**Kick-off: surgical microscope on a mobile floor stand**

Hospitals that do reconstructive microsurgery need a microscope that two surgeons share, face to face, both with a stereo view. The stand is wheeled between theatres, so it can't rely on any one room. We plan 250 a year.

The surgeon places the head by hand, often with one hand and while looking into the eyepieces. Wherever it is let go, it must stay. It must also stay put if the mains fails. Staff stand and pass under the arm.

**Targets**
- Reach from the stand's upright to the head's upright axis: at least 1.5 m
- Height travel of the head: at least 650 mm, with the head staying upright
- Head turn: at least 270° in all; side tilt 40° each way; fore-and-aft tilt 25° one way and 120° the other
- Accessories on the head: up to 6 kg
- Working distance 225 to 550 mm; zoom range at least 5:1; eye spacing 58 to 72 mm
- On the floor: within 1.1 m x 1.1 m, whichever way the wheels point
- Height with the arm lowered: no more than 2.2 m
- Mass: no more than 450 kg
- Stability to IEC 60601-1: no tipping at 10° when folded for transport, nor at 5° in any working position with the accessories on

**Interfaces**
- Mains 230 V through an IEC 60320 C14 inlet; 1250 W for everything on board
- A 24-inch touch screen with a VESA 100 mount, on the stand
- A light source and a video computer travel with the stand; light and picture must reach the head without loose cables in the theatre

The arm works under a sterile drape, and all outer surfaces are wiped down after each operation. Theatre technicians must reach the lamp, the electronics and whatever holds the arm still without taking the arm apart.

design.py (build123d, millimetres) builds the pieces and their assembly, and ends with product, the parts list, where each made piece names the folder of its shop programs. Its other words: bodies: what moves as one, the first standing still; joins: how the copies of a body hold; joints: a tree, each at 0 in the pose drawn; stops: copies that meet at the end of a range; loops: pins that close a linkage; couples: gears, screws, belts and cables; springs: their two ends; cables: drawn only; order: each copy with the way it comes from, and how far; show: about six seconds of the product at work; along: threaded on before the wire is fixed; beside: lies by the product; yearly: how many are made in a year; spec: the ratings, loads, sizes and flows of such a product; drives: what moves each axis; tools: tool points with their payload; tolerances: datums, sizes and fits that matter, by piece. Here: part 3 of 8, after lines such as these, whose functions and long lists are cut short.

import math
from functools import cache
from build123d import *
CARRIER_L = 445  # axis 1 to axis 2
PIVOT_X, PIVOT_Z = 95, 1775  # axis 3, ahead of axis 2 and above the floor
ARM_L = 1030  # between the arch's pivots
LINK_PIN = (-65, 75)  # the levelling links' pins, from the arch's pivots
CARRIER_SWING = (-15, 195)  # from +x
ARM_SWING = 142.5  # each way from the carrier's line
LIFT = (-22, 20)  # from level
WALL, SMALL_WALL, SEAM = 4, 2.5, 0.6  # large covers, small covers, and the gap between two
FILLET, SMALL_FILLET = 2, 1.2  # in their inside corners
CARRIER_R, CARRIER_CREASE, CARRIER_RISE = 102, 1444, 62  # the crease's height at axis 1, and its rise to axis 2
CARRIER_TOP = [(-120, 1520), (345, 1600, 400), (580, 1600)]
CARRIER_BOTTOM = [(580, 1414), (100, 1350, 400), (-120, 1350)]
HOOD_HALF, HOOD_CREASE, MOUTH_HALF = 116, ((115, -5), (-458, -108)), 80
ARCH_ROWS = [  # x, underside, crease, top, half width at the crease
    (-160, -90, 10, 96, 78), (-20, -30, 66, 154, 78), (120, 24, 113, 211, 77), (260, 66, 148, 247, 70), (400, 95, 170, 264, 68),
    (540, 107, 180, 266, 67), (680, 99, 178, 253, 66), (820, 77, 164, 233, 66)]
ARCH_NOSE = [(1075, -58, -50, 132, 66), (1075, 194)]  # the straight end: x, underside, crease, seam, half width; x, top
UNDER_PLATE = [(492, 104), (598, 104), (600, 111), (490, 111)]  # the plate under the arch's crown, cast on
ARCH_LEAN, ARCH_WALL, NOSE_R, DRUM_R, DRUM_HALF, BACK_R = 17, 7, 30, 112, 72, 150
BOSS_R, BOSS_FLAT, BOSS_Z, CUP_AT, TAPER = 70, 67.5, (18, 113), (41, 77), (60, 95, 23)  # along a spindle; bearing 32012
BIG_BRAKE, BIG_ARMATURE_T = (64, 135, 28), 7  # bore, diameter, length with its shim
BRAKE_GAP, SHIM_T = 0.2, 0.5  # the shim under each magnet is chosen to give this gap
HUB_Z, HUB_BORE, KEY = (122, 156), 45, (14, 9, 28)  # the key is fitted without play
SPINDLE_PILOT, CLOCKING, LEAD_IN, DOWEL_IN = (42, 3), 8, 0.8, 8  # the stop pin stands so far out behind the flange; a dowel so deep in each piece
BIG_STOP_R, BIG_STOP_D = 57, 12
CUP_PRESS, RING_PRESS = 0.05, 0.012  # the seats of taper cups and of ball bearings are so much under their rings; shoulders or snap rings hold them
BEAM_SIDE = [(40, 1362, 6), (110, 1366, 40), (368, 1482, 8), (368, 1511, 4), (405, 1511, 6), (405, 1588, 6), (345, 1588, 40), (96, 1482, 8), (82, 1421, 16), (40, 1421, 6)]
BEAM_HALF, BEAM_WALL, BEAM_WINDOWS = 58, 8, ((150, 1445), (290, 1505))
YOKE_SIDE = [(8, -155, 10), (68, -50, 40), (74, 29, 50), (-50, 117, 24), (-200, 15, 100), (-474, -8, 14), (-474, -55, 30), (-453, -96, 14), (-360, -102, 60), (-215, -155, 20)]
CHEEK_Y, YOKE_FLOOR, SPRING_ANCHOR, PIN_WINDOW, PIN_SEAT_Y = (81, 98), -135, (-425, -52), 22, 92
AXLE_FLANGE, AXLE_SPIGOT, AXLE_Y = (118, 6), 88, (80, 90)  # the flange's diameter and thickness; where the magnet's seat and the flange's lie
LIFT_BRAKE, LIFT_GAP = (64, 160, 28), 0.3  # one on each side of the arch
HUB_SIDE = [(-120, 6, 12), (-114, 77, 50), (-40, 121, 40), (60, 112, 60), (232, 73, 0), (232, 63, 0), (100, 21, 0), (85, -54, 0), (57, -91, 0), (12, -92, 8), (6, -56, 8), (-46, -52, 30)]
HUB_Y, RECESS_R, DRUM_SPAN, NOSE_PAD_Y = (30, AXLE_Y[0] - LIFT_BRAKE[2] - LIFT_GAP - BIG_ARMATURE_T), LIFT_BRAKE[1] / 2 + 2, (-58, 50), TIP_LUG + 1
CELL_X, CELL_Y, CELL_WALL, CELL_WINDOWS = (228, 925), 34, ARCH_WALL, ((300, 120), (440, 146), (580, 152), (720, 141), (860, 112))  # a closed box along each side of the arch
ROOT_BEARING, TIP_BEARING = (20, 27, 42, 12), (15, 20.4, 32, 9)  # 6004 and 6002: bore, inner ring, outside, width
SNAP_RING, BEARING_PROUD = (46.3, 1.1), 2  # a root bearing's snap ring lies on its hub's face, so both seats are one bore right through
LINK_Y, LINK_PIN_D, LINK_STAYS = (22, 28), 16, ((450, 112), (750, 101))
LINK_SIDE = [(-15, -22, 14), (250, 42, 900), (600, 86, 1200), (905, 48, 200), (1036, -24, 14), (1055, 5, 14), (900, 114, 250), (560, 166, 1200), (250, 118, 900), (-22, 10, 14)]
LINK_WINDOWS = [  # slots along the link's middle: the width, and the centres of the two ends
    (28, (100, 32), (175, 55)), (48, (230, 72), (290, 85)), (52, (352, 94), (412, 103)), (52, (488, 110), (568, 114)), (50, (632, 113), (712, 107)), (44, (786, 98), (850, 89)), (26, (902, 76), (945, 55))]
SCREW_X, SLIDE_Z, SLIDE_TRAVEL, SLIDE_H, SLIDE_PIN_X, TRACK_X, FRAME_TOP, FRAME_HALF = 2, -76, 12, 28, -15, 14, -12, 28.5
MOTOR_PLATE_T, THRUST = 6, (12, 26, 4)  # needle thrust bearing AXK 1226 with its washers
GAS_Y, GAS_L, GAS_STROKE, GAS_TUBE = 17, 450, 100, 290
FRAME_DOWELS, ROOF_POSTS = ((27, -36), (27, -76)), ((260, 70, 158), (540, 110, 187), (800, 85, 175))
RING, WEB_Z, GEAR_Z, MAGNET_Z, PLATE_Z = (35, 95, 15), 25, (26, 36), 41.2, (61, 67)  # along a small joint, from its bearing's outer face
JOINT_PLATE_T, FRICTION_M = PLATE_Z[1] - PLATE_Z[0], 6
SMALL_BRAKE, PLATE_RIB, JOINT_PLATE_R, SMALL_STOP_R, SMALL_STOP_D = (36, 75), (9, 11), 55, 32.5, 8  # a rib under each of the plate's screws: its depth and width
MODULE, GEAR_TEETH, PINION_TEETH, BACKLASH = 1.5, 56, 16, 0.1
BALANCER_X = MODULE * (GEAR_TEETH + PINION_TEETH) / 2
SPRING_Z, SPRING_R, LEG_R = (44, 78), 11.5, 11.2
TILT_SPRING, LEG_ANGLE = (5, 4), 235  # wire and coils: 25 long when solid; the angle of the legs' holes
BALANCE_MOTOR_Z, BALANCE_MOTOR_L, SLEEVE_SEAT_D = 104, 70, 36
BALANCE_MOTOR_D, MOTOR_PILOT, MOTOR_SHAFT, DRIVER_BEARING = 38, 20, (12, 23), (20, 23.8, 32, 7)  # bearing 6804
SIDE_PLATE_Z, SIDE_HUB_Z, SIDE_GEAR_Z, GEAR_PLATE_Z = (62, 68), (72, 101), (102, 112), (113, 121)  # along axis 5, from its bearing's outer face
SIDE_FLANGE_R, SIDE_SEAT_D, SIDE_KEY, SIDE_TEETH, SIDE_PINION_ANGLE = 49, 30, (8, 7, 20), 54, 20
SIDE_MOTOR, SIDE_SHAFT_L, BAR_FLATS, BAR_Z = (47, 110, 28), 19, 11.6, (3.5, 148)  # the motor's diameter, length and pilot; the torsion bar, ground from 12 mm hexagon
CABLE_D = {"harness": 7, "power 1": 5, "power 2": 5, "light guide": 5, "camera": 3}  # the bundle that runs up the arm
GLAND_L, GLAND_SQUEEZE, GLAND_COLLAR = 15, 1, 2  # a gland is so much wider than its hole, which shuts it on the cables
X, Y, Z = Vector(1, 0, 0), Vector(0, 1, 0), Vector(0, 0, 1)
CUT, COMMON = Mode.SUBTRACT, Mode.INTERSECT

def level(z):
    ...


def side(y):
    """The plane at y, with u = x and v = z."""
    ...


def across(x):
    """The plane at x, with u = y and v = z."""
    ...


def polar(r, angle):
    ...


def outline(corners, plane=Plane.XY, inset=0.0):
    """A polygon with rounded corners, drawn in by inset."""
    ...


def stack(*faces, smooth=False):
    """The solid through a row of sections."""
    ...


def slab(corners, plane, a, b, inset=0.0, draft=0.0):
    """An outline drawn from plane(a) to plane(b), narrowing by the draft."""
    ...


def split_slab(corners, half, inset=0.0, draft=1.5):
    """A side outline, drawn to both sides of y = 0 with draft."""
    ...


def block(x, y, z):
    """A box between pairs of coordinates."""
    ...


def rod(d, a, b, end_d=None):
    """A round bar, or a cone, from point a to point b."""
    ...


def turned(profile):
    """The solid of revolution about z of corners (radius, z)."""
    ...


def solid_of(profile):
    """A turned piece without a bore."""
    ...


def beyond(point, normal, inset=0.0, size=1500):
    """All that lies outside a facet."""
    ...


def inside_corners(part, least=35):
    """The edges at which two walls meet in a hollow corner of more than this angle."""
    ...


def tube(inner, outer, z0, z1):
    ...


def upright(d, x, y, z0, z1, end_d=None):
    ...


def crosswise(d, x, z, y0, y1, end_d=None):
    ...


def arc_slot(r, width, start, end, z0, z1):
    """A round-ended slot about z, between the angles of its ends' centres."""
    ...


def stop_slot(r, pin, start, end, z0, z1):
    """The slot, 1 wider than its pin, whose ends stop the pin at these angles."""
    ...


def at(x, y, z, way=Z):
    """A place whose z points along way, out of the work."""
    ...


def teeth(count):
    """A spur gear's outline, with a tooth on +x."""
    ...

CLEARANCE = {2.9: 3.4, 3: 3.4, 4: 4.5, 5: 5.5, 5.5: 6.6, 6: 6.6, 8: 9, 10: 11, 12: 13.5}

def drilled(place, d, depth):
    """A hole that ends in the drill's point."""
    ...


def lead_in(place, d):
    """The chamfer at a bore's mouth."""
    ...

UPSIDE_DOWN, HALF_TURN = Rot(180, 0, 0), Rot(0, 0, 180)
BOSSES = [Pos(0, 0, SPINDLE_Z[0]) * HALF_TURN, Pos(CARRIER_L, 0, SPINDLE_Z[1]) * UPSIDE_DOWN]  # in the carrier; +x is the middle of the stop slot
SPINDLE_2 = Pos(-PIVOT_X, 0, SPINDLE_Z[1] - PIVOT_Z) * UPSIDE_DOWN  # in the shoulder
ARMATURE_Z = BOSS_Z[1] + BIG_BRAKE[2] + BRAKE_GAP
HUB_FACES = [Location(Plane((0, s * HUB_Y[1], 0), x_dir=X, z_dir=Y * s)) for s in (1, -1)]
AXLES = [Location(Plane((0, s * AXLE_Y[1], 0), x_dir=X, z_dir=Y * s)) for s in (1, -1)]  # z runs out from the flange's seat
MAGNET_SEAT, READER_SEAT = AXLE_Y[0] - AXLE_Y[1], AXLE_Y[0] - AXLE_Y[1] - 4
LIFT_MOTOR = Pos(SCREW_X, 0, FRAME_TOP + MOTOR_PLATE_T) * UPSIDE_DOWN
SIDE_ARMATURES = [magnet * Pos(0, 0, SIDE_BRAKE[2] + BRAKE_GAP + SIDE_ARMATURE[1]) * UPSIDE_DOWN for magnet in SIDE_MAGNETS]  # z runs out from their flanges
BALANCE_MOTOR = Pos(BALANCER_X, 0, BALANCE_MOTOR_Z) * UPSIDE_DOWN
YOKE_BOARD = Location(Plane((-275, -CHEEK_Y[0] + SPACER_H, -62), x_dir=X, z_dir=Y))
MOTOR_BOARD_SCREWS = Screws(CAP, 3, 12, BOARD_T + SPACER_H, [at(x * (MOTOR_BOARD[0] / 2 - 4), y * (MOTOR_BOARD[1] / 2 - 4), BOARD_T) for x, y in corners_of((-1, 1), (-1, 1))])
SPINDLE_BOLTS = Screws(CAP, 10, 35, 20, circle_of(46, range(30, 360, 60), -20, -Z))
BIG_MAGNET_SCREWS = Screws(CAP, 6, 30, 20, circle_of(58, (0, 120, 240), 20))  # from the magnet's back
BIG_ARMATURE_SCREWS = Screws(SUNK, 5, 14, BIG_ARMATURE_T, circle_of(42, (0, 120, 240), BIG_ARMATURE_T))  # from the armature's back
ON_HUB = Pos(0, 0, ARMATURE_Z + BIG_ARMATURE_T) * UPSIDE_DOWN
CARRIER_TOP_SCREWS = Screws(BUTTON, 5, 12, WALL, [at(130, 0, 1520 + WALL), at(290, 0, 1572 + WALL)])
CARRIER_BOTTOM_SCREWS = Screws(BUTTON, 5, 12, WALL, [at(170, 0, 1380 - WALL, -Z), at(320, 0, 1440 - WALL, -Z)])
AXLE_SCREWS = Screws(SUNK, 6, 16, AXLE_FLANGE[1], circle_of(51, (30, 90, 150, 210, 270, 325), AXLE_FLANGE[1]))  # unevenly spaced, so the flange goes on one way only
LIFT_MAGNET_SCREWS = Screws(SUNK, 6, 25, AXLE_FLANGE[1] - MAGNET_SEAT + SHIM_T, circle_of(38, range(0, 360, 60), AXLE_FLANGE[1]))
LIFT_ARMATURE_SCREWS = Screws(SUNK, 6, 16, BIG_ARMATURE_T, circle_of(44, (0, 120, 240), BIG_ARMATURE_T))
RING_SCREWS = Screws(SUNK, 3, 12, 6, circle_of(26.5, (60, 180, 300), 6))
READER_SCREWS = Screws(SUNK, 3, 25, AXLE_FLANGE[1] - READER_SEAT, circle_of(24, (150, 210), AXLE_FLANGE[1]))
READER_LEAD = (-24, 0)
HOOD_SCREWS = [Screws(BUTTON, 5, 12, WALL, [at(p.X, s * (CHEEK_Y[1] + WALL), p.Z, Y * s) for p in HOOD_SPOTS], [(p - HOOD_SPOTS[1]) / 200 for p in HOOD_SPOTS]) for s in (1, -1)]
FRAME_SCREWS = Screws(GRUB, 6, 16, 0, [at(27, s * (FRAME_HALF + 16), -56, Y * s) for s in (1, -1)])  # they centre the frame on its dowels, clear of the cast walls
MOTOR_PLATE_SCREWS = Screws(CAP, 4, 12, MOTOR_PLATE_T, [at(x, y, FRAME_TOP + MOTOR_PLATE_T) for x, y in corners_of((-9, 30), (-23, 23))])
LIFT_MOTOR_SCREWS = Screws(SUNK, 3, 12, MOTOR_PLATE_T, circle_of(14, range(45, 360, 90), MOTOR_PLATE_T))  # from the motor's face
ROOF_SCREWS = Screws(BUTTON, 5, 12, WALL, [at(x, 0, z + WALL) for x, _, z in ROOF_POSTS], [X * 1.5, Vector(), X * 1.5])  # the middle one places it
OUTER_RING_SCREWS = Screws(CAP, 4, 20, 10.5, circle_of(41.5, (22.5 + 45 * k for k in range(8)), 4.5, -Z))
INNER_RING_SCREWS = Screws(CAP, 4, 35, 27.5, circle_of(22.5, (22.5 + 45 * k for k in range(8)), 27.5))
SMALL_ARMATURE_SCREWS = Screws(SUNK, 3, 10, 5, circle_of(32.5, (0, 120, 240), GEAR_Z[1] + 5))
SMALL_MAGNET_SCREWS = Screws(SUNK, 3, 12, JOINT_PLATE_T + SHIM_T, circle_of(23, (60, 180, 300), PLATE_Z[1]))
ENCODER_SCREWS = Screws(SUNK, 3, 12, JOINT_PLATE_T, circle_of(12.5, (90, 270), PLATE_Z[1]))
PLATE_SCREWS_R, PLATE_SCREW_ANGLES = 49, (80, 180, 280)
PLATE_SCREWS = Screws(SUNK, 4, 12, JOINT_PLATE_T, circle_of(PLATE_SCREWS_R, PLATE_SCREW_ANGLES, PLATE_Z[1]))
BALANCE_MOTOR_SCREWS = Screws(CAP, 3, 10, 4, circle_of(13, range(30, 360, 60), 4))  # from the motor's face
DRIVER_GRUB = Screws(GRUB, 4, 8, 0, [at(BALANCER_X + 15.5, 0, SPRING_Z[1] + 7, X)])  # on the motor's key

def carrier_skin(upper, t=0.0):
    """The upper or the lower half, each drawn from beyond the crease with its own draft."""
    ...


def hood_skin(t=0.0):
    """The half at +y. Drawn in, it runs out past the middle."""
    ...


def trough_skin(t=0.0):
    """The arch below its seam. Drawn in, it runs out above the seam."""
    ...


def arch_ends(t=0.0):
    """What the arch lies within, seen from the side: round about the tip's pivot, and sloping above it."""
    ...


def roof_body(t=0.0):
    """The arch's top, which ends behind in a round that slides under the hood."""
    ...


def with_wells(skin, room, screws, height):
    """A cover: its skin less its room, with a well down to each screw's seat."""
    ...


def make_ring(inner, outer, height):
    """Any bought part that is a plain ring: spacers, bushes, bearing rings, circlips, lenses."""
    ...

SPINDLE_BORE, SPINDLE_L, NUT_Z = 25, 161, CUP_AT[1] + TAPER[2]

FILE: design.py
def make_lock_nut():
    with BuildPart() as nut:  # KM12, M60 x 2
        add(turned([(30, 0), (36.5, 0), (40, 2), (40, 11), (30, 11)]))
        add([Rot(0, 0, a) * block((37, 41), (-3.5, 3.5), (0, 11)) for a in range(0, 360, 90)], mode=CUT)
    return nut.part


def make_big_magnet():
    bore, d, length = BIG_BRAKE
    with BuildPart() as magnet:
        add(tube(bore, d, SHIM_T, length))
        add([tube(88, 98, length - 1, length), *BIG_MAGNET_SCREWS.holes(8)], mode=CUT)
    return magnet.part


def make_large_shim():
    with BuildPart() as shim:
        add(tube(98, BIG_BRAKE[1], 0, SHIM_T))
        add(BIG_MAGNET_SCREWS.holes(), mode=CUT)
    return shim.part


def make_big_armature():
    with BuildPart() as armature:  # with its leaf spring
        add(tube(BIG_BRAKE[0], BIG_BRAKE[1], 0, BIG_ARMATURE_T))
        add(BIG_ARMATURE_SCREWS.holes(), mode=CUT)
    return armature.part


HUB_FACE = ARMATURE_Z + BIG_ARMATURE_T
BRAKE_HUB_PROFILE = [(30.5, HUB_Z[0]), (30.5, HUB_FACE), (52, HUB_FACE), (52, HUB_Z[1])]


def make_brake_hub():
    with BuildPart() as hub:
        add(turned([(HUB_BORE / 2, HUB_Z[0]), *BRAKE_HUB_PROFILE, (HUB_BORE / 2, HUB_Z[1])]))
        add([lead_in(at(0, 0, HUB_Z[0], -Z), HUB_BORE), block((0, HUB_BORE / 2 + 3.8), (-KEY[0] / 2, KEY[0] / 2), HUB_Z), *BIG_ARMATURE_SCREWS.seen_from(ON_HUB).taps(8)], mode=CUT)
    return hub.part


def beam_room():
    return split_slab([(104, 1372, 6), (360, 1487, 6), (360, 1580, 6), (346, 1580, 12), (104, 1476, 6)], BEAM_HALF - BEAM_WALL)


def cover_pads(screws, depth):
    return [place * upright(22, 0, 0, -screws.grip, -screws.grip - depth) for place in screws.places]


@cache
def carrier_body():
    """Two bosses on a box beam, before it is cored."""
    with BuildPart() as body:
        add(split_slab(BEAM_SIDE, BEAM_HALF, draft=2))
        add([boss * (upright(2 * BOSS_R, 0, 0, *BOSS_Z) & block((-80, 80), (-BOSS_FLAT, BOSS_FLAT), BOSS_Z)) for boss in BOSSES])
        add(cover_pads(CARRIER_TOP_SCREWS, 28) + cover_pads(CARRIER_BOTTOM_SCREWS, 28))
    return body.part


CORED_BORE = 84


def make_carrier():
    with BuildPart() as carrier:
        add(carrier_body())
        add(beam_room().cut(*cover_pads(CARRIER_TOP_SCREWS, 28), *cover_pads(CARRIER_BOTTOM_SCREWS, 28)), mode=CUT)
        add([crosswise(50, x, z, -70, 70) for x, z in BEAM_WINDOWS], mode=CUT)
        for boss, swing in zip(BOSSES, ((CARRIER_SWING[1] - CARRIER_SWING[0]) / 2, ARM_SWING)):
            add([boss * upright(d, 0, 0, *z) for d, z in ((TAPER[1] - CUP_PRESS, (0, CUP_AT[0])), (CORED_BORE, CUP_AT), (TAPER[1] - CUP_PRESS, (CUP_AT[1], 120)))], mode=CUT)
            add([lead_in(boss * at(0, 0, z, out), TAPER[1] - CUP_PRESS) for z, out in zip(BOSS_Z, (-Z, Z))], mode=CUT)
            add(boss * stop_slot(BIG_STOP_R, BIG_STOP_D, -swing, swing, 0, BOSS_Z[0] + 7), mode=CUT)
            add(BIG_MAGNET_SCREWS.seen_from(boss * Pos(0, 0, BOSS_Z[1])).taps(), mode=CUT)
        add(CARRIER_TOP_SCREWS.taps() + CARRIER_BOTTOM_SCREWS.taps(), mode=CUT)
    return carrier.part


def under_crease(h=0.0):
    """All below the plane of the carrier's crease."""
    return beyond((0, 0, CARRIER_CREASE + h), (CARRIER_RISE, 0, -CARRIER_L))


HATCH_D = 140  # a brake comes out through it


def on_slope(x, corner, other, way):
    """The place at x on a side outline's slope between two corners."""
    run = Vector(other[0] - corner[0], 0, other[1] - corner[1])
    return Location(Plane((x, 0, corner[1] + (x - corner[0]) * run.Z / run.X), x_dir=run, z_dir=run.cross(Y) * way))


HATCHES = [on_slope(0, *CARRIER_TOP[:2], 1), on_slope(CARRIER_L, *CARRIER_BOTTOM[1::-1], -1)]


def make_hatch_cap():
    r = HATCH_D / 2
    with BuildPart() as cap:
        add(turned([(0, 0), (r - 2, 0), (r - 2, -WALL), (r - 0.3, -WALL), (r - 0.3, 0), (r + 4, 0), (r + 3, 1.5), (0, 1.5)]))
        for s in (1, -1):  # two hooks
            add(slab([(s * y, z) for y, z in ((r - 2, -WALL), (r - 2, -9), (r - 0.6, -9), (r + 0.6, -WALL - 0.1), (r - 0.4, -WALL - 0.1), (r - 0.4, -WALL))], across, -4, 4))
    return cap.part


def make_carrier_top_cover():
    with BuildPart() as cover:
        add(with_wells(carrier_skin(True), carrier_skin(True, WALL), CARRIER_TOP_SCREWS, 70))
        add([under_crease(SEAM), upright(2 * BOSS_R + 4, CARRIER_L, 0, 1580, 1610), upright(HATCH_D, 0, 0, 1515, 1560)], mode=CUT)
        fillet(inside_corners(cover.part), FILLET)
    return cover.part


def make_carrier_bottom_cover():
    with BuildPart() as cover:
        add(with_wells(carrier_skin(False), carrier_skin(False, WALL), CARRIER_BOTTOM_SCREWS, 80))
        add(under_crease(-SEAM), mode=COMMON)
        add([upright(2 * BOSS_R + 4, 0, 0, 1340, 1370), upright(HATCH_D, CARRIER_L, 0, 1380, 1415)], mode=CUT)
        fillet(inside_corners(cover.part), FILLET)
    return cover.part


# ---------------------------------------------------------------- shoulder
def yoke_room():
    """Between the cheeks: all but the floor, the rear bridge and its lug."""
    x, z = SPRING_ANCHOR
    with BuildPart() as room:
        add(slab([(90, YOKE_FLOOR), (90, 130), (x - 17, 130), (x - 17, -170), (-190, -170), (-190, YOKE_FLOOR)], side, -CHEEK_Y[0], CHEEK_Y[0]))
        add(slab([(x - 20, z - 24), (x + 14, z - 14, 12), (x + 14, z + 14, 12), (x - 20, z + 24)], side, 6.5 - GAS_Y, GAS_Y - 6.5), mode=CUT)
    return room.part


@cache
def yoke_blank():
    """Its cheeks fall away in front and above, to clear the hood."""
    with BuildPart() as blank:
        add(split_slab(YOKE_SIDE, CHEEK_Y[1]))
        add([beyond((0, s * CHEEK_Y[1], 35), (0.06, s, 0.16)) for s in (1, -1)], mode=CUT)
        add(SPINDLE_2 * upright(134, 0, 0, -8, 0))  # the spindle's seat
    return blank.part


def spindle_seat():
    """Where a spindle's pilot and the back end of its stop pin go in."""
    d, length = SPINDLE_PILOT
    return [upright(d, 0, 0, -length - 0.5, 0), lead_in(Pos(), d), drilled(at(BIG_STOP_R, 0, 0), BIG_STOP_D + 0.1, CLOCKING + 1)]

def make_yoke():
    with BuildPart() as yoke:
        add(yoke_blank())
        add(yoke_room(), mode=CUT)
        for axle, s in zip(AXLES, (1, -1)):
            add([axle * upright(AXLE_FLANGE[0] + 1, 0, 0, 0, 10), axle * upright(AXLE_SPIGOT, 0, 0, MAGNET_SEAT, 0), lead_in(axle, AXLE_SPIGOT)], mode=CUT)
            add([crosswise(24, *LINK_PIN, s * PIN_SEAT_Y, s * 100), crosswise(PIN_WINDOW, *SPRING_ANCHOR, s * CHEEK_Y[0], s * 100)], mode=CUT)
            add([*HOOD_SCREWS[s < 0].taps(CHEEK_Y[1] - CHEEK_Y[0]), *AXLE_SCREWS.seen_from(axle).taps(AXLE_Y[1] - CHEEK_Y[0])], mode=CUT)
        add([crosswise(LINK_PIN_D, *LINK_PIN, -100, 100), crosswise(10, *SPRING_ANCHOR, -20, 20), crosswise(12, *CHEEK_CABLE, -100, -CHEEK_Y[0])], mode=CUT)
        add([SPINDLE_2 * cut for cut in (upright(SPINDLE_BORE, 0, 0, -21, 1), *spindle_seat(), *SPINDLE_BOLTS.holes())], mode=CUT)
        add(YOKE_BOARD_SCREWS.taps(CHEEK_Y[1] - CHEEK_Y[0]) + [place * upright(10, 0, 0, 0, -20) for place in DRIVER_HOLES], mode=CUT)
    return yoke.part


YOKE_BOARD_SCREWS, CHEEK_CABLE = MOTOR_BOARD_SCREWS.seen_from(YOKE_BOARD), (-120, -30)
DRIVER_HOLES = [at(place.position.X, CHEEK_Y[1], place.position.Z, Y) for place in YOKE_BOARD_SCREWS.places]  # a driver reaches the board's screws through the other cheek


def hood_openings():
    """The mouth in which the arch swings, and the hole for the spindle."""
    mouth = [(140, -55), (140, 200), (-66, 200), (-66, -55)]
    return [slab(mouth, side, -5, MOUTH_HALF, draft=2), upright(2 * BOSS_R + 4, -PIVOT_X, 0, -180, -160)]


def make_hood_left():
    with BuildPart() as hood:
        add(with_wells(hood_skin(), hood_skin(WALL), HOOD_SCREWS[0], 30))
        add([*hood_openings(), block((-600, 200), (-10, SEAM / 2), (-200, 200))], mode=CUT)
        fillet(inside_corners(hood.part), FILLET)
    return hood.part


def make_hood_right():
    with BuildPart() as hood:
        add(mirror(make_hood_left(), Plane.XZ, mode=Mode.PRIVATE))
    return hood.part


AXLE_IN = HUB_Y[1] + BEARING_PROUD + SHIM_T - AXLE_Y[1]  # its shoulder; the shim between it and the bearing's inner ring is chosen to leave no end play
MAGNET_PILOT = LIFT_BRAKE[0] / 2 - 0.02
ROOT_AXLE_PROFILE = [(9.5, AXLE_IN - 12.5), (9.995, AXLE_IN - 12), (9.995, AXLE_IN), (13, AXLE_IN), (15, AXLE_IN + 6), (15, READER_SEAT), (MAGNET_PILOT - 0.8, READER_SEAT), (MAGNET_PILOT, READER_SEAT + 0.8),
                     (MAGNET_PILOT, MAGNET_SEAT), (AXLE_SPIGOT / 2 - 0.5, MAGNET_SEAT), (AXLE_SPIGOT / 2 - 0.02, MAGNET_SEAT + 0.5), (AXLE_SPIGOT / 2 - 0.02, 0), (AXLE_FLANGE[0] / 2, 0),
                     (AXLE_FLANGE[0] / 2, AXLE_FLANGE[1] - 0.5), (AXLE_FLANGE[0] / 2 - 0.5, AXLE_FLANGE[1])]


def make_root_axle():
    """It carries bearing, magnet and encoder on seats that are turned in one chucking, so no cast face has a part in the brake's gap."""
    with BuildPart() as axle:
        add(solid_of(ROOT_AXLE_PROFILE))
        add([*AXLE_SCREWS.holes(), *LIFT_MAGNET_SCREWS.holes(), *READER_SCREWS.holes(), upright(8, *READER_LEAD, READER_SEAT, AXLE_FLANGE[1])], mode=CUT)
    return axle.part


def root_race(play=0.0):
    _, inner, _, width = ROOT_BEARING
    return [(inner / 2 + out + play, width * share) for out, share in ((0, 0), (0, 0.25), (3, 0.5), (0, 0.75), (0, 1))]


def make_root_inner_ring():
    bore, _, _, width = ROOT_BEARING
    with BuildPart() as ring:  # with its balls
        add(turned([*root_race(), (bore / 2, width), (bore / 2, 0)]))
    return ring.part


def make_root_outer_ring():
    _, _, outside, width = ROOT_BEARING
    with BuildPart() as ring:
        add([turned([*root_race(0.05), (outside / 2, width), (outside / 2, 0)]), tube(outside - 1, SNAP_RING[0], width - BEARING_PROUD, width - BEARING_PROUD + SNAP_RING[1])])
    return ring.part


def make_lift_magnet():
    bore, d, length = LIFT_BRAKE
    face = MAGNET_SEAT - length
    with BuildPart() as magnet:
        add(tube(bore, d, face, MAGNET_SEAT - SHIM_T))
        add([tube(108, 118, face, face + 1)] + [place * upright(6, 0, 0, -LIFT_MAGNET_SCREWS.grip, -LIFT_MAGNET_SCREWS.grip - 11) for place in LIFT_MAGNET_SCREWS.places], mode=CUT)
    return magnet.part


def make_lift_shim():
    with BuildPart() as shim:
        add(tube(LIFT_BRAKE[0] + 0.4, AXLE_SPIGOT - 2, MAGNET_SEAT - SHIM_T, MAGNET_SEAT))
        add(LIFT_MAGNET_SCREWS.holes(), mode=CUT)
    return shim.part


def make_lift_armature():
    with BuildPart() as armature:  # with its leaf spring
        add(tube(LIFT_BRAKE[0], LIFT_BRAKE[1], 0, BIG_ARMATURE_T))
        add(LIFT_ARMATURE_SCREWS.holes(), mode=CUT)
    return armature.part


CIRCLIPS = {10: (9.6, 1, 1.1, 13.4), 16: (15.2, 1, 1.1, 19.8), 20: (19, 1.2, 1.3, 23), 30: (28.6, 1.5, 1.6, 35.6), 45: (42.5, 1.75, 1.85, 52)}  # DIN 471: groove, thickness, groove width, outside


def pin_profile(d, half):
    """A pin with a circlip groove beyond each end of its grip."""
    groove, _, width, _ = CIRCLIPS[d]
    r = d / 2 - 0.015
    end = [(r, half), (groove / 2, half), (groove / 2, half + width), (r, half + width), (r, half + 2.6), (r - 0.4, half + 3)]
    return [(u, -v) for u, v in reversed(end)] + end


def make_pin(d, half):
    with BuildPart() as pin:
        add(solid_of(pin_profile(d, half)))
    return pin.part


PINS = {"Shoulder pin": (LINK_PIN_D, PIN_SEAT_Y), "Tip pin": (LINK_PIN_D, LINK_Y[1] + 0.1), "Spring pin": (10, GAS_Y + 6.1)}


def make_shoulder_pin():
    return make_pin(*PINS["Shoulder pin"])


def make_tip_pin():
    return make_pin(*PINS["Tip pin"])


def make_spring_pin():
    return make_pin(*PINS["Spring pin"])


LOAD_PIN_HEAD = (16, 12)


def make_load_pin():
    """It anchors both gas springs and reads their force. Its lead leaves the head."""
    d, half = PINS["Spring pin"]
    with BuildPart() as pin:
        add([solid_of(pin_profile(d, half)), upright(LOAD_PIN_HEAD[0], 0, 0, half, half + LOAD_PIN_HEAD[1]), upright(d + 0.02, 0, 0, 6.5 - GAS_Y, GAS_Y - 6.5)])
    return pin.part


def make_circlip(d):
    groove, thickness, _, outside = CIRCLIPS[d]
    with BuildPart() as clip:
        add(tube(groove, outside, 0, thickness))
        add(block((-0.1 * d, 0.1 * d), (-outside, 0), (0, thickness)), mode=CUT)
    return clip.part


def spring_eye(x, way):
    return (upright(20, x, 0, -6, 6) + block((x, x + way * 26), (-7, 7), (-6, 6))) - upright(10.05, x, 0, -6, 6)


def make_gas_spring_tube():
    with BuildPart() as spring:
        add([spring_eye(0, 1), rod(28, (25, 0, 0), (GAS_TUBE, 0, 0))])
        add(rod(14.06, (GAS_TUBE - GAS_STROKE - 40, 0, 0), (GAS_TUBE, 0, 0)), mode=CUT)
    return spring.part


def make_gas_spring_rod():
    """About its eye."""
    with BuildPart() as spring:
        add([spring_eye(0, -1), rod(14, (-25, 0, 0), (GAS_TUBE - GAS_L - 40, 0, 0))])
    return spring.part


def make_encoder_ring():
    with BuildPart() as ring:
        add(tube(44, 62, 0, RING_SCREWS.grip))
        add([upright(SNAP_RING[0] + 0.7, 0, 0, 0, SNAP_RING[1] + 0.4), *RING_SCREWS.holes()], mode=CUT)
    return ring.part


def make_encoder_reader():
    """It stands on an axle, inside the magnet, 1 mm off the ring."""
    nose = HUB_Y[1] + RING_SCREWS.grip + 1 - AXLE_Y[1]
    with BuildPart() as reader:
        add(arc_slot(24, 12, 150, 210, nose, READER_SEAT))
        add([place * upright(3, 0, 0, -READER_SCREWS.grip, -READER_SCREWS.grip - 7) for place in READER_SCREWS.places], mode=CUT)
    return reader.part


# ---------------------------------------------------------------- arch
def sector(r, start, end, y0, y1):
    """A slice of a disc about y."""
    with BuildPart() as part:
        with BuildSketch(side(y0)):
            Circle(r)
            add(outline([(0, 0), *[polar(2 * r, a) for a in (start, (start + end) / 2, end)]]), mode=COMMON)
        extrude(amount=y1 - y0, dir=Y)
    return part.part


def drum(t=0.0):
    """The round under the arch's root, which closes the hood's mouth."""
    barrel = turned([(0, t - DRUM_HALF), (DRUM_R - 2 - t, t - DRUM_HALF, 7 - t), (DRUM_R - t, 0), (DRUM_R - 2 - t, DRUM_HALF - t, 7 - t), (0, DRUM_HALF - t)])
    return Rot(90, 0, 0) * barrel & sector(200, DRUM_SPAN[0] - 2 * t, DRUM_SPAN[1], -100, 100)


@cache
def arch_outside():
    return (trough_skin() & arch_ends()) + drum() + split_slab(UNDER_PLATE, 22)


def cell_walls(s):
    """The inner wall, lid and ends that close one side of the trough into a box; its core hangs by the windows."""
    (x0, x1), t = CELL_X, CELL_WALL
    with BuildPart() as walls:
        add(block(CELL_X, (s * CELL_Y, s * 90), (-60, 250)) & below_seam(-2))
        add(block((x0 + t, x1 - t), (s * (CELL_Y + t), s * 95), (-70, 250)) & below_seam(-2 - t), mode=CUT)
        add([crosswise(26, x, z, s * (CELL_Y - 1), s * (CELL_Y + t + 1)) for x, z in CELL_WINDOWS], mode=CUT)
    return walls.part


@cache
def arch_body():
    """A trough, boxed on both sides against twist, with two hub walls at its root and two pads at its nose."""
    nose = ARM_L - 55
    with BuildPart() as arch:
        add(arch_outside())
        add([(trough_skin(ARCH_WALL) & arch_ends(ARCH_WALL)).cut(cell_walls(1), cell_walls(-1)), drum(ARCH_WALL)], mode=CUT)
        add([crosswise(2 * RECESS_R, 0, 0, -100, 100), beyond((0, 0, 0), (-1, 0, -0.36), size=300), block((-40, 28), (-100, 100), (40, 100))], mode=CUT)  # room for the brakes
        for s in (1, -1):
            add([slab(HUB_SIDE, side, s * HUB_Y[0], s * HUB_Y[1]), sector(DRUM_R - 4, DRUM_SPAN[0], 13, s * HUB_Y[0], s * HUB_Y[1])])
            add(crosswise(52, ARM_L, 2, s * NOSE_PAD_Y, s * 64) & trough_skin(1))
        add([upright(20, x, 0, foot, top) for x, foot, top in ROOF_POSTS])
        add(slab([(nose, -60), (ARM_L + 60, -60), (ARM_L + 60, 200), (nose - 45, 200), (nose - 45, 70), (nose, 30)], side, -NOSE_PAD_Y, NOSE_PAD_Y), mode=CUT)  # room for the tip
    return arch.part


PIN_R, PIN_ANGLE = math.hypot(*LINK_PIN), math.degrees(math.atan2(LINK_PIN[1], LINK_PIN[0]))
LIFT_STOP = (PIN_R, LINK_PIN_D, PIN_ANGLE - LIFT[1], PIN_ANGLE - LIFT[0])
HUB_TAPS = [*[LIFT_ARMATURE_SCREWS.seen_from(face) for face in HUB_FACES], RING_SCREWS.seen_from(HUB_FACES[1])]
TOOLING_HOLE = (-100, 16)  # it and the nose's pilot hole hold the casting down while it is milled


def make_arch():
    seat = ROOT_BEARING[2] - RING_PRESS
    with BuildPart() as arch:
        add(arch_body())
        add([crosswise(seat, 0, 0, -50, 50), *[lead_in(face, seat) for face in HUB_FACES]], mode=CUT)
        add([crosswise(20, ARM_L, 0, -70, 70), Rot(90, 0, 0) * stop_slot(*LIFT_STOP, -50, 50), crosswise(CLEARANCE[6], *TOOLING_HOLE, -50, 50)], mode=CUT)
        add([crosswise(10, x, z, -HUB_Y[1], HUB_Y[1]) for x, z in FRAME_DOWELS] + FRAME_SCREWS.taps(HUB_Y[1] - HUB_Y[0]) + ROOF_SCREWS.taps(), mode=CUT)
        add([hole for screws in HUB_TAPS for hole in screws.taps(HUB_Y[1] - HUB_Y[0])], mode=CUT)
    return arch.part


@cache
def below_seam(h=0.0):
    section = lambda x, seam: outline([(-100, -100), (100, -100), (100, seam + h), (-100, seam + h)], across(x))
    rows = [section(x, crease + 5) for x, low, crease, top, half in ARCH_ROWS]
    return stack(*rows, smooth=True) + stack(rows[-1], section(ARCH_NOSE[0][0], ARCH_NOSE[0][3]))


HOSE_D, ROOF_HOSE = 28, (925, 188)


def roof_openings():
    """For the shoulder pin and the brakes, and for the hose."""
    notch = (crosswise(2 * PIN_R + 22, 0, 0, -100, 100) & beyond((-20, 0, 60), (-1, 0, -0.05), size=200)) + crosswise(2 * RECESS_R, 0, 0, -100, 100)
    hose = [(ROOF_HOSE[0] + x, y, 13) for x, y in ((-14, -17), (14, -17), (14, 17), (-14, 17))]
    return [notch, slab(hose, level, 160, 215, inset=-0.5, draft=1)]


def make_roof():
    with BuildPart() as roof:
        add(with_wells(roof_body(), roof_body(WALL) + below_seam(), ROOF_SCREWS, 105))
        add([below_seam(SEAM), *roof_openings()], mode=CUT)
        step_x = polar(BACK_R, 113)[0]  # the step behind is too low to round
        fillet([e for e in inside_corners(roof.part) if e.length > 2 * WALL and abs((e @ 0.5).X - step_x) > WALL], FILLET)
    return roof.part


def make_levelling_link():
    """Flat, on z = 0. It is bowed to lie inside the arch at every height, and deepest where the bow bends it most."""
    with BuildPart() as link:
        add(slab(LINK_SIDE, level, 0, LINK_Y[1] - LINK_Y[0]))
        with BuildSketch():
            for width, start, end in LINK_WINDOWS:
                SlotCenterPoint((Vector(start) + Vector(end)) / 2, end, width)
        extrude(amount=LINK_Y[1] - LINK_Y[0], mode=CUT)
        add([upright(20, x, 0, -1, 7) for x in (0, ARM_L)] + [upright(CLEARANCE[6], x, y, -1, 7) for x, y in LINK_STAYS], mode=CUT)
    return link.part


def make_cable_clamp():
    """It stands on z = 0, and holds the harness along x, so that no plug takes a joint's pull."""
    with BuildPart() as clamp:
        add([block((-7, 7), (-7, 7), (0, 2)), block((-3, 3), (-2, 2), (2, 12)), rod(18, (-3, 0, 20), (3, 0, 20))])
        add(rod(15, (-3, 0, 20), (3, 0, 20)), mode=CUT)
    return clamp.part


def make_cable_gland(hole, lay, collar=0):
    """It is pushed into a hole under z = 0, and keeps each cable from turning and sliding."""
    r = (hole + GLAND_SQUEEZE) / 2
    with BuildPart() as gland:
        add(solid_of([(r - 1, -GLAND_L), (r, 2 - GLAND_L), (r, 0)]))
        if collar:
            add(upright(2 * (r + collar), 0, 0, 0, collar))
        add([upright(CABLE_D[name], x, y, -GLAND_L, collar) for name, (x, y) in lay.items()], mode=CUT)
    return gland.part


STAY_THREAD = 14


def make_link_stay():
    with BuildPart() as stay:
        add(tube(5, 14, -LINK_Y[0], LINK_Y[0]))
        add([upright(6, 0, 0, s * LINK_Y[0], s * (LINK_Y[0] - STAY_THREAD)) for s in (1, -1)], mode=CUT)  # M6
    return stay.part


# ---------------------------------------------------------------- lift balance: a screw shifts the springs' pin along the lever
WINDOW = (SLIDE_Z - SLIDE_TRAVEL - SLIDE_H / 2, SLIDE_Z + SLIDE_TRAVEL + SLIDE_H / 2)
FRAME_SIDE = [(-15, FRAME_TOP, 0), (40, FRAME_TOP, 0), (40, -88, 6), (18, WINDOW[0] - 8, 6), (-8, WINDOW[0] - 8, 2), (-8, WINDOW[0], 0), (TRACK_X, WINDOW[0], 0),
              (TRACK_X, WINDOW[1], 0), (-8, WINDOW[1], 0), (-15, -34, 0)]
HEAD_ROOM_Z = FRAME_TOP - 24
SCREW_HEAD_Z = (HEAD_ROOM_Z + THRUST[2], FRAME_TOP - THRUST[2] - 0.25)  # between two thrust bearings, with end play; the springs keep it against one


def make_balance_frame():
    with BuildPart() as frame:
        add(slab(FRAME_SIDE, side, -FRAME_HALF, FRAME_HALF))
        add([upright(d, SCREW_X, 0, *z) for d, z in ((THRUST[1] + 0.4, (HEAD_ROOM_Z, FRAME_TOP)), (13, (WINDOW[1], FRAME_TOP)), (8, (WINDOW[0] - 8, WINDOW[0])))], mode=CUT)
        add([crosswise(10, x, z, -30, 30) for x, z in FRAME_DOWELS] + MOTOR_PLATE_SCREWS.taps(), mode=CUT)
    return frame.part


SLIDE_SIDE = [(SLIDE_PIN_X - 11, -SLIDE_H / 2, 11), (TRACK_X - 0.05, -SLIDE_H / 2, 0), (TRACK_X - 0.05, SLIDE_H / 2, 0), (SLIDE_PIN_X - 11, SLIDE_H / 2, 11)]


def make_balance_slide():
    with BuildPart() as slide:
        add(slab(SLIDE_SIDE, side, 6.5 - GAS_Y, GAS_Y - 6.5))
        add([upright(12, SCREW_X, 0, -20, 20), crosswise(10, SLIDE_PIN_X, 0, -20, 20)], mode=CUT)  # M12
    return slide.part


THREAD_END = HEAD_ROOM_Z - 6
LEAD_SCREW_PROFILE = [(3.5, WINDOW[0] - 8), (3.98, WINDOW[0] - 7.5), (3.98, WINDOW[0] + 0.5), (5, WINDOW[0] + 0.5), (5.98, WINDOW[0] + 1.5), (5.98, THREAD_END), (4.6, THREAD_END), (4.6, HEAD_ROOM_Z),
                      (5.98, HEAD_ROOM_Z), (5.98, SCREW_HEAD_Z[0]), (12, SCREW_HEAD_Z[0]), (12, SCREW_HEAD_Z[1]), (5.98, SCREW_HEAD_Z[1]), (5.98, FRAME_TOP - 1), (5.5, FRAME_TOP - 0.5)]


def make_lead_screw():
    with BuildPart() as screw:
        add(solid_of(LEAD_SCREW_PROFILE))
        add([upright(8, 0, 0, FRAME_TOP - 17, FRAME_TOP), rod(4, (0, 0, FRAME_TOP - 10), (13, 0, FRAME_TOP - 10))], mode=CUT)
    return screw.part


def make_motor_plate():
    top = FRAME_TOP + MOTOR_PLATE_T
    with BuildPart() as plate:
        add(slab([(-18, -FRAME_HALF, 4), (36, -FRAME_HALF, 4), (36, FRAME_HALF, 4), (-18, FRAME_HALF, 4)], level, FRAME_TOP, top))
        add([upright(14, SCREW_X, 0, FRAME_TOP, top), upright(22.2, SCREW_X, 0, top - 2.2, top), *MOTOR_PLATE_SCREWS.holes(), *LIFT_MOTOR_SCREWS.seen_from(LIFT_MOTOR).holes()], mode=CUT)
    return plate.part


def make_gear_motor(d, length, boss, shaft, screws):
    """Its face is z = 0, and its shaft points up."""
    with BuildPart() as motor:
        add(turned([(shaft / 2 + 0.02, 2), (boss / 2, 2), (boss / 2, 0), (d / 2, 0), (d / 2, -0.45 * length), (d / 2 - 0.2, -0.45 * length), (d / 2 - 0.2, -length, 1.5), (0, -length), (0, -8), (shaft / 2 + 0.02, -8)]))
        add([place * upright(screws.m, 0, 0, -screws.grip, -screws.grip - 2 * screws.m - 1) for place in screws.places], mode=CUT)
    return motor.part


def make_flatted_shaft():
    with BuildPart() as shaft:
        add(upright(7.98, 0, 0, -8, 20))
        add(block((3, 4), (-4, 4), (4, 20)), mode=CUT)
    return shaft.part


def make_keyed_shaft(length):
    d, (width, top) = MOTOR_SHAFT[0], MOTOR_KEY
    with BuildPart() as shaft:
        add([upright(d - 0.02, 0, 0, -8, length), block((0, top), (-width / 2, width / 2), (4, length))])
    return shaft.part


# ---------------------------------------------------------------- the small joints: the bearing and stop of axes 4 to 6, the brakes of 4 and 6, and the balance drive of 6
RACE = [(32, 0), (32, 4), (35.5, 7.5), (32, 11), (32, RING[2])]


def make_ring_outer():
    with BuildPart() as ring:
        add(turned([(r + 0.05, z) for r, z in RACE] + [(RING[1] / 2, RING[2], 0.6), (RING[1] / 2, 0, 0.6)]))
        add(OUTER_RING_SCREWS.holes(4.5), mode=CUT)
    return ring.part


def make_ring_inner():
    with BuildPart() as ring:
        add(turned(RACE + [(RING[0] / 2, RING[2], 0.6), (RING[0] / 2, 0, 0.6)]))
        add([upright(CLEARANCE[4], *polar(22.5, 22.5 + 45 * k), 0, RING[2]) for k in range(8)], mode=CUT)
    return ring.part


WEB_R, PLATE_ROOM_R, LOBE_R, PILOT_R = 28.5, JOINT_PLATE_R + 0.5, 22, RING[0] / 2 - 0.02
PINION_BUSH = (10.02, 14, 8)
RELIEF_D = 66  # frees the bearing's inner ring
LEAD_ANGLE = 28  # where the leads pass a joint's plate
PLATE_CABLE = polar(42, LEAD_ANGLE)
STOP_PIN_L = 16
STOP_PIN = Pos(-SMALL_STOP_R, 0, GEAR_Z[1] - STOP_PIN_L)


def joint_room(r):
    """The cast room for gear and brake, behind the bearing's web."""
    return solid_of([(WEB_R, RING[2] - 1), (WEB_R, WEB_Z), (r, WEB_Z, 1), (r, PLATE_Z[0] + 1)])


def ribbed_room():
    """That of axes 4 and 6, whose plate lies on three ribs."""
    depth, width = PLATE_RIB
    rib = slab([(-depth / 2, -width / 2, 4), (depth, -width / 2), (depth, width / 2), (-depth / 2, width / 2, 4)], level, WEB_Z, PLATE_Z[0])
    return joint_room(PLATE_ROOM_R).cut(*[Rot(0, 0, a) * Pos(PLATE_SCREWS_R, 0, 0) * rib for a in PLATE_SCREW_ANGLES])


def stop_room(swing):
    return stop_slot(SMALL_STOP_R, SMALL_STOP_D, 180 + swing[0], 180 + swing[1], WEB_Z - 6, WEB_Z + 0.5)


def joint_cuts(swing):
    """The bearing's seat and the stop's slot in a small joint's housing."""
    return [upright(RING[1], 0, 0, -1, RING[2]), lead_in(UPSIDE_DOWN, RING[1]), upright(RELIEF_D, 0, 0, 0, RING[2] + 1), stop_room(swing), *OUTER_RING_SCREWS.taps(WEB_Z - RING[2])]


def hub_cuts():
    """The tapped holes in a small joint's turning side."""
    return INNER_RING_SCREWS.taps()


def disc_profile(r):
    return [(PILOT_R - 0.5, RING[2] - 3), (PILOT_R, RING[2] - 2.5), (PILOT_R, RING[2]), (27.5, RING[2]), (27.5, GEAR_Z[0]), (r, GEAR_Z[0]), (r, GEAR_Z[1])]


def disc_holes():
    return INNER_RING_SCREWS.holes(GEAR_Z[1] - INNER_RING_SCREWS.grip) + SMALL_ARMATURE_SCREWS.taps(GEAR_Z[1] - GEAR_Z[0]) + [STOP_PIN * upright(SMALL_STOP_D - 0.02, 0, 0, 5, STOP_PIN_L + 1)]


GEAR_R, POST_END, POST_FLAT, ENCODER_Z = MODULE * (GEAR_TEETH + 2) / 2, PLATE_Z[0] - 5, 3, PLATE_Z[0] - 13
GEAR_HOLLOW = (at(0, 0, RING[2] - 3, -Z), 25, 12)  # it lightens the hub
GEAR_PROFILE = disc_profile(GEAR_R) + [(3.98, GEAR_Z[1]), (3.98, POST_END - 0.5), (3.48, POST_END)]


def make_joint_gear():
    """Its teeth and the pinion's are case hardened."""
    with BuildPart() as gear:
        add(solid_of(GEAR_PROFILE))
        add(tube(60, 90, *GEAR_Z), mode=CUT)
        extrude(level(GEAR_Z[0]) * teeth(GEAR_TEETH), amount=GEAR_Z[1] - GEAR_Z[0], dir=Z)
        add(drilled(*GEAR_HOLLOW), mode=CUT)
        add([*disc_holes(), block((POST_FLAT - 0.02, 5), (-5, 5), (ENCODER_Z - 1, POST_END))], mode=CUT)  # the flat drives the encoder
    return gear.part


CABLE_BORE = 28


def make_brake_flange():
    with BuildPart() as flange:
        add(solid_of(disc_profile(40)))
        add([upright(CABLE_BORE, 0, 0, 0, 40), *disc_holes()], mode=CUT)
    return flange.part


def make_small_armature():
    with BuildPart() as armature:
        add(tube(*SMALL_BRAKE, GEAR_Z[1], MAGNET_Z - BRAKE_GAP))
        add(SMALL_ARMATURE_SCREWS.holes(), mode=CUT)
    return armature.part


def make_small_magnet():
    with BuildPart() as magnet:
        add(tube(*SMALL_BRAKE, MAGNET_Z, PLATE_Z[0] - SHIM_T))
        add([tube(52, 58, MAGNET_Z, MAGNET_Z + 1), Rot(0, 0, LEAD_ANGLE) * block((0, 40), (-2, 2), (PLATE_Z[0] - 5, PLATE_Z[0]))] + [place * upright(3, 0, 0, -JOINT_PLATE_T, -15.5) for place in SMALL_MAGNET_SCREWS.places], mode=CUT)
    return magnet.part


def make_small_shim():
    with BuildPart() as shim:
        add(tube(SMALL_BRAKE[0], 64, PLATE_Z[0] - SHIM_T, PLATE_Z[0]))
        add(SMALL_MAGNET_SCREWS.holes(), mode=CUT)
    return shim.part


def encoder_rotor(play=0.0):
    return turned([(0, ENCODER_Z), (6 + play, ENCODER_Z), (6 + play, ENCODER_Z + 2 - play), (9 + play, ENCODER_Z + 2 - play), (9 + play, POST_END - 1 + play), (0, POST_END - 1 + play)])


def make_hollow_encoder():
    with BuildPart() as encoder:
        add(tube(8.1, 33, ENCODER_Z, PLATE_Z[0]))
        add([encoder_rotor(0.05)] + [place * upright(3, 0, 0, -JOINT_PLATE_T, -13) for place in ENCODER_SCREWS.places], mode=CUT)
    return encoder.part


def make_encoder_hub():
    """It turns in the encoder; its D bore slips over the gear's post."""
    with BuildPart() as hub:
        add(encoder_rotor())
        add(upright(8, 0, 0, ENCODER_Z, POST_END) - block((POST_FLAT, 5), (-5, 5), (ENCODER_Z, POST_END)), mode=CUT)
    return hub.part


def plate_outline():
    with BuildSketch() as plate:
        Circle(JOINT_PLATE_R)
        with Locations((BALANCER_X, 0)):
            Circle(LOBE_R)
        fillet([v for v in plate.vertices() if abs(v.Y) > 1], 5)
    return plate.face()


def make_joint_plate():
    with BuildPart() as plate:
        extrude(level(PLATE_Z[0]) * plate_outline(), amount=JOINT_PLATE_T, dir=Z)
        add([upright(SLEEVE_SEAT_D, BALANCER_X, 0, *PLATE_Z), upright(FRICTION_M, 0, 0, *PLATE_Z), upright(8, *PLATE_CABLE, *PLATE_Z)], mode=CUT)
        add(PLATE_SCREWS.holes() + SMALL_MAGNET_SCREWS.holes() + ENCODER_SCREWS.holes(), mode=CUT)
    return plate.part


def make_brake_plate():
    with BuildPart() as plate:
        add(tube(34, 2 * JOINT_PLATE_R, *PLATE_Z))
        add(PLATE_SCREWS.holes() + SMALL_MAGNET_SCREWS.holes(), mode=CUT)
    return plate.part


PAD = (0, 8, 4)  # presses on the gear's post


def make_friction_pad():
    return make_ring(*PAD)


PINION_R, COLLAR_Z, DRIVER_Z = MODULE * (PINION_TEETH + 2) / 2, (GEAR_Z[1] + 0.5, SPRING_Z[0]), (SPRING_Z[1], BALANCE_MOTOR_Z - 5)
MANDREL_D, COLLAR_PIN = 14, (4, 28)
DRIVER_R, MOTOR_KEY, DRIVER_BEARING_Z = 15.5, (4, 7.5), SPRING_Z[1] + 11.5  # the key's width, and its top from the axis
PINION_PROFILE = [(4.5, WEB_Z - 7.5), (4.98, WEB_Z - 7), (4.98, WEB_Z + 0.1), (7, WEB_Z + 0.1), (7, GEAR_Z[0]), (PINION_R, GEAR_Z[0]), (PINION_R, GEAR_Z[1]), (9, GEAR_Z[1]), (9, COLLAR_Z[0]),
                  (MANDREL_D / 2 - 0.01, COLLAR_Z[0]), (MANDREL_D / 2 - 0.01, DRIVER_Z[0] - 0.2), (5.98, DRIVER_Z[0] - 0.2), (5.98, DRIVER_Z[0] + 2), (5.48, DRIVER_Z[0] + 2.5)]
LEG_L, GRUB_Z = 7, DRIVER_GRUB.places[0].position.Z
LEG_AT, LEG_HOLE_D = polar(LEG_R, LEG_ANGLE), TILT_SPRING[0] + 0.1
DRIVER_PROFILE = [(DRIVER_R, DRIVER_Z[0]), (DRIVER_R, DRIVER_BEARING_Z - 0.5), (11.5, DRIVER_BEARING_Z - 0.5), (11.5, DRIVER_BEARING_Z), (10.005, DRIVER_BEARING_Z), (10.005, DRIVER_Z[1] - 2.5), (9.3, DRIVER_Z[1])]
DRIVER_LEG = (Rot(0, 0, 180 / PINION_TEETH) * at(*LEG_AT, DRIVER_Z[0], -Z), LEG_HOLE_D, LEG_L + 1)
CROSS_PIN_Z, CROSS_HOLE_D = sum(COLLAR_Z) / 2, COLLAR_PIN[0] - 0.02

def make_pinion():
    with BuildPart() as pinion:
        add(solid_of(PINION_PROFILE))
        add(tube(19, 40, *GEAR_Z), mode=CUT)
        extrude(level(GEAR_Z[0]) * teeth(PINION_TEETH), amount=GEAR_Z[1] - GEAR_Z[0], dir=Z)
        add(crosswise(CROSS_HOLE_D, 0, CROSS_PIN_Z, -DRIVER_R, DRIVER_R), mode=CUT)
    return pinion.part


def make_spring_collar():
    with BuildPart() as collar:
        add(tube(MANDREL_D, 2 * DRIVER_R, *COLLAR_Z))
        add([upright(LEG_HOLE_D, *LEG_AT, *COLLAR_Z), crosswise(CROSS_HOLE_D, 0, CROSS_PIN_Z, -DRIVER_R, DRIVER_R)], mode=CUT)
    return collar.part


def make_tilt_spring():
    wire = TILT_SPRING[0]
    with BuildPart() as spring:
        add(tube(2 * SPRING_R - wire, 2 * SPRING_R + wire, *SPRING_Z))
        add(upright(wire - 0.02, *LEG_AT, SPRING_Z[0] - LEG_L, SPRING_Z[1] + LEG_L))
    return spring.part


def make_spring_driver():
    """Its own bearing takes the push of the spring's leg, so the motor's shaft carries torque alone."""
    with BuildPart() as driver:
        add(solid_of(DRIVER_PROFILE))
        add([upright(MOTOR_SHAFT[0], 0, 0, *DRIVER_Z), drilled(*DRIVER_LEG), rod(4, (0, 0, GRUB_Z), (DRIVER_R, 0, GRUB_Z))], mode=CUT)
        add(block((0, MOTOR_KEY[1] + 0.3), (-MOTOR_KEY[0] / 2, MOTOR_KEY[0] / 2), DRIVER_Z), mode=CUT)
    return driver.part


SLEEVE_R, KNURL_R = 19.5, SLEEVE_SEAT_D / 2 + 0.02  # the seat is knurled: it takes the motor's torque
SLEEVE_OUTSIDE = [(KNURL_R - 0.5, PLATE_Z[0]), (KNURL_R, PLATE_Z[0] + 0.5), (KNURL_R, PLATE_Z[1]), (SLEEVE_R, PLATE_Z[1]), (SLEEVE_R, BALANCE_MOTOR_Z - 0.5), (SLEEVE_R - 0.5, BALANCE_MOTOR_Z)]
SLEEVE_INSIDE = [(16.5, PLATE_Z[0]), (16.01, PLATE_Z[0] + 1), (16.01, BALANCE_MOTOR_Z - 4), (MOTOR_PILOT / 2 + 0.05, BALANCE_MOTOR_Z - 4), (MOTOR_PILOT / 2 + 0.05, BALANCE_MOTOR_Z)]


def make_spring_sleeve():
    with BuildPart() as sleeve:
        add(turned(SLEEVE_OUTSIDE + SLEEVE_INSIDE[::-1]))
        add([rod(6, (10, 0, GRUB_Z), (SLEEVE_R, 0, GRUB_Z)), *BALANCE_MOTOR_SCREWS.seen_from(Pos(-BALANCER_X, 0, 0) * BALANCE_MOTOR).holes()], mode=CUT)
    return sleeve.part


def make_knob(d, height, m, stem):
    """A fluted knob on z = 0, with its threaded stem below; a negative stem is a bore."""
    with BuildPart() as knob:
        add(turned([(0, -stem), (m / 2, -stem), (m / 2, 0), (d / 2, 0), (d / 2, 0.3 * height), (0.36 * d, 0.4 * height), (0.34 * d, height, 2), (0, height)]))
        add([upright(0.1 * d, *polar(0.37 * d, a), 0.42 * height, height) for a in range(0, 360, 30)], mode=CUT)
    return knob.part


# ---------------------------------------------------------------- brakes and balance drive of axis 5
SIDE_FLANGES_Z = [armature.position.Z for armature in SIDE_ARMATURES]
SIDE_CLIP_Z, BAR_WAY, BAR_GRIP, HEX_PLAY = SIDE_HUB_Z[1] - 4, 15, 18, 0.06
SIDE_SEAT_R = SIDE_SEAT_D / 2 - 0.01
SHAFT_BACK = [(PILOT_R - 0.5, BAR_Z[0]), (PILOT_R, BAR_Z[0] + 0.5), (PILOT_R, RING[2]), (27.5, RING[2]), (27.5, GEAR_Z[0]), (SIDE_FLANGE_R, GEAR_Z[0])]
SHAFT_FRONT = [(SIDE_FLANGE_R, SIDE_FLANGES_Z[0]), (18, SIDE_FLANGES_Z[0]), (18, SIDE_HUB_Z[0]), (SIDE_SEAT_R, SIDE_HUB_Z[0]), (SIDE_SEAT_R, SIDE_HUB_Z[1] - 0.5), (SIDE_SEAT_R - 0.5, SIDE_HUB_Z[1])]
SIDE_KEY_AT = Location(Plane((SIDE_SEAT_D / 2 - 4, 0, (SIDE_HUB_Z[0] + SIDE_CLIP_Z) / 2), x_dir=Z, z_dir=X))


def hexagon(flats, z0, z1):
    """A flat faces +x."""
    with BuildPart() as bar:
        with BuildSketch(level(z0)):
            RegularPolygon(flats / 2, 6, major_radius=False, rotation=30)
        extrude(amount=z1 - z0)
    return bar.part


def clip_groove(d, z):
    groove, _, width, _ = CIRCLIPS[d]
    return tube(groove, d + 1, z, z + width)
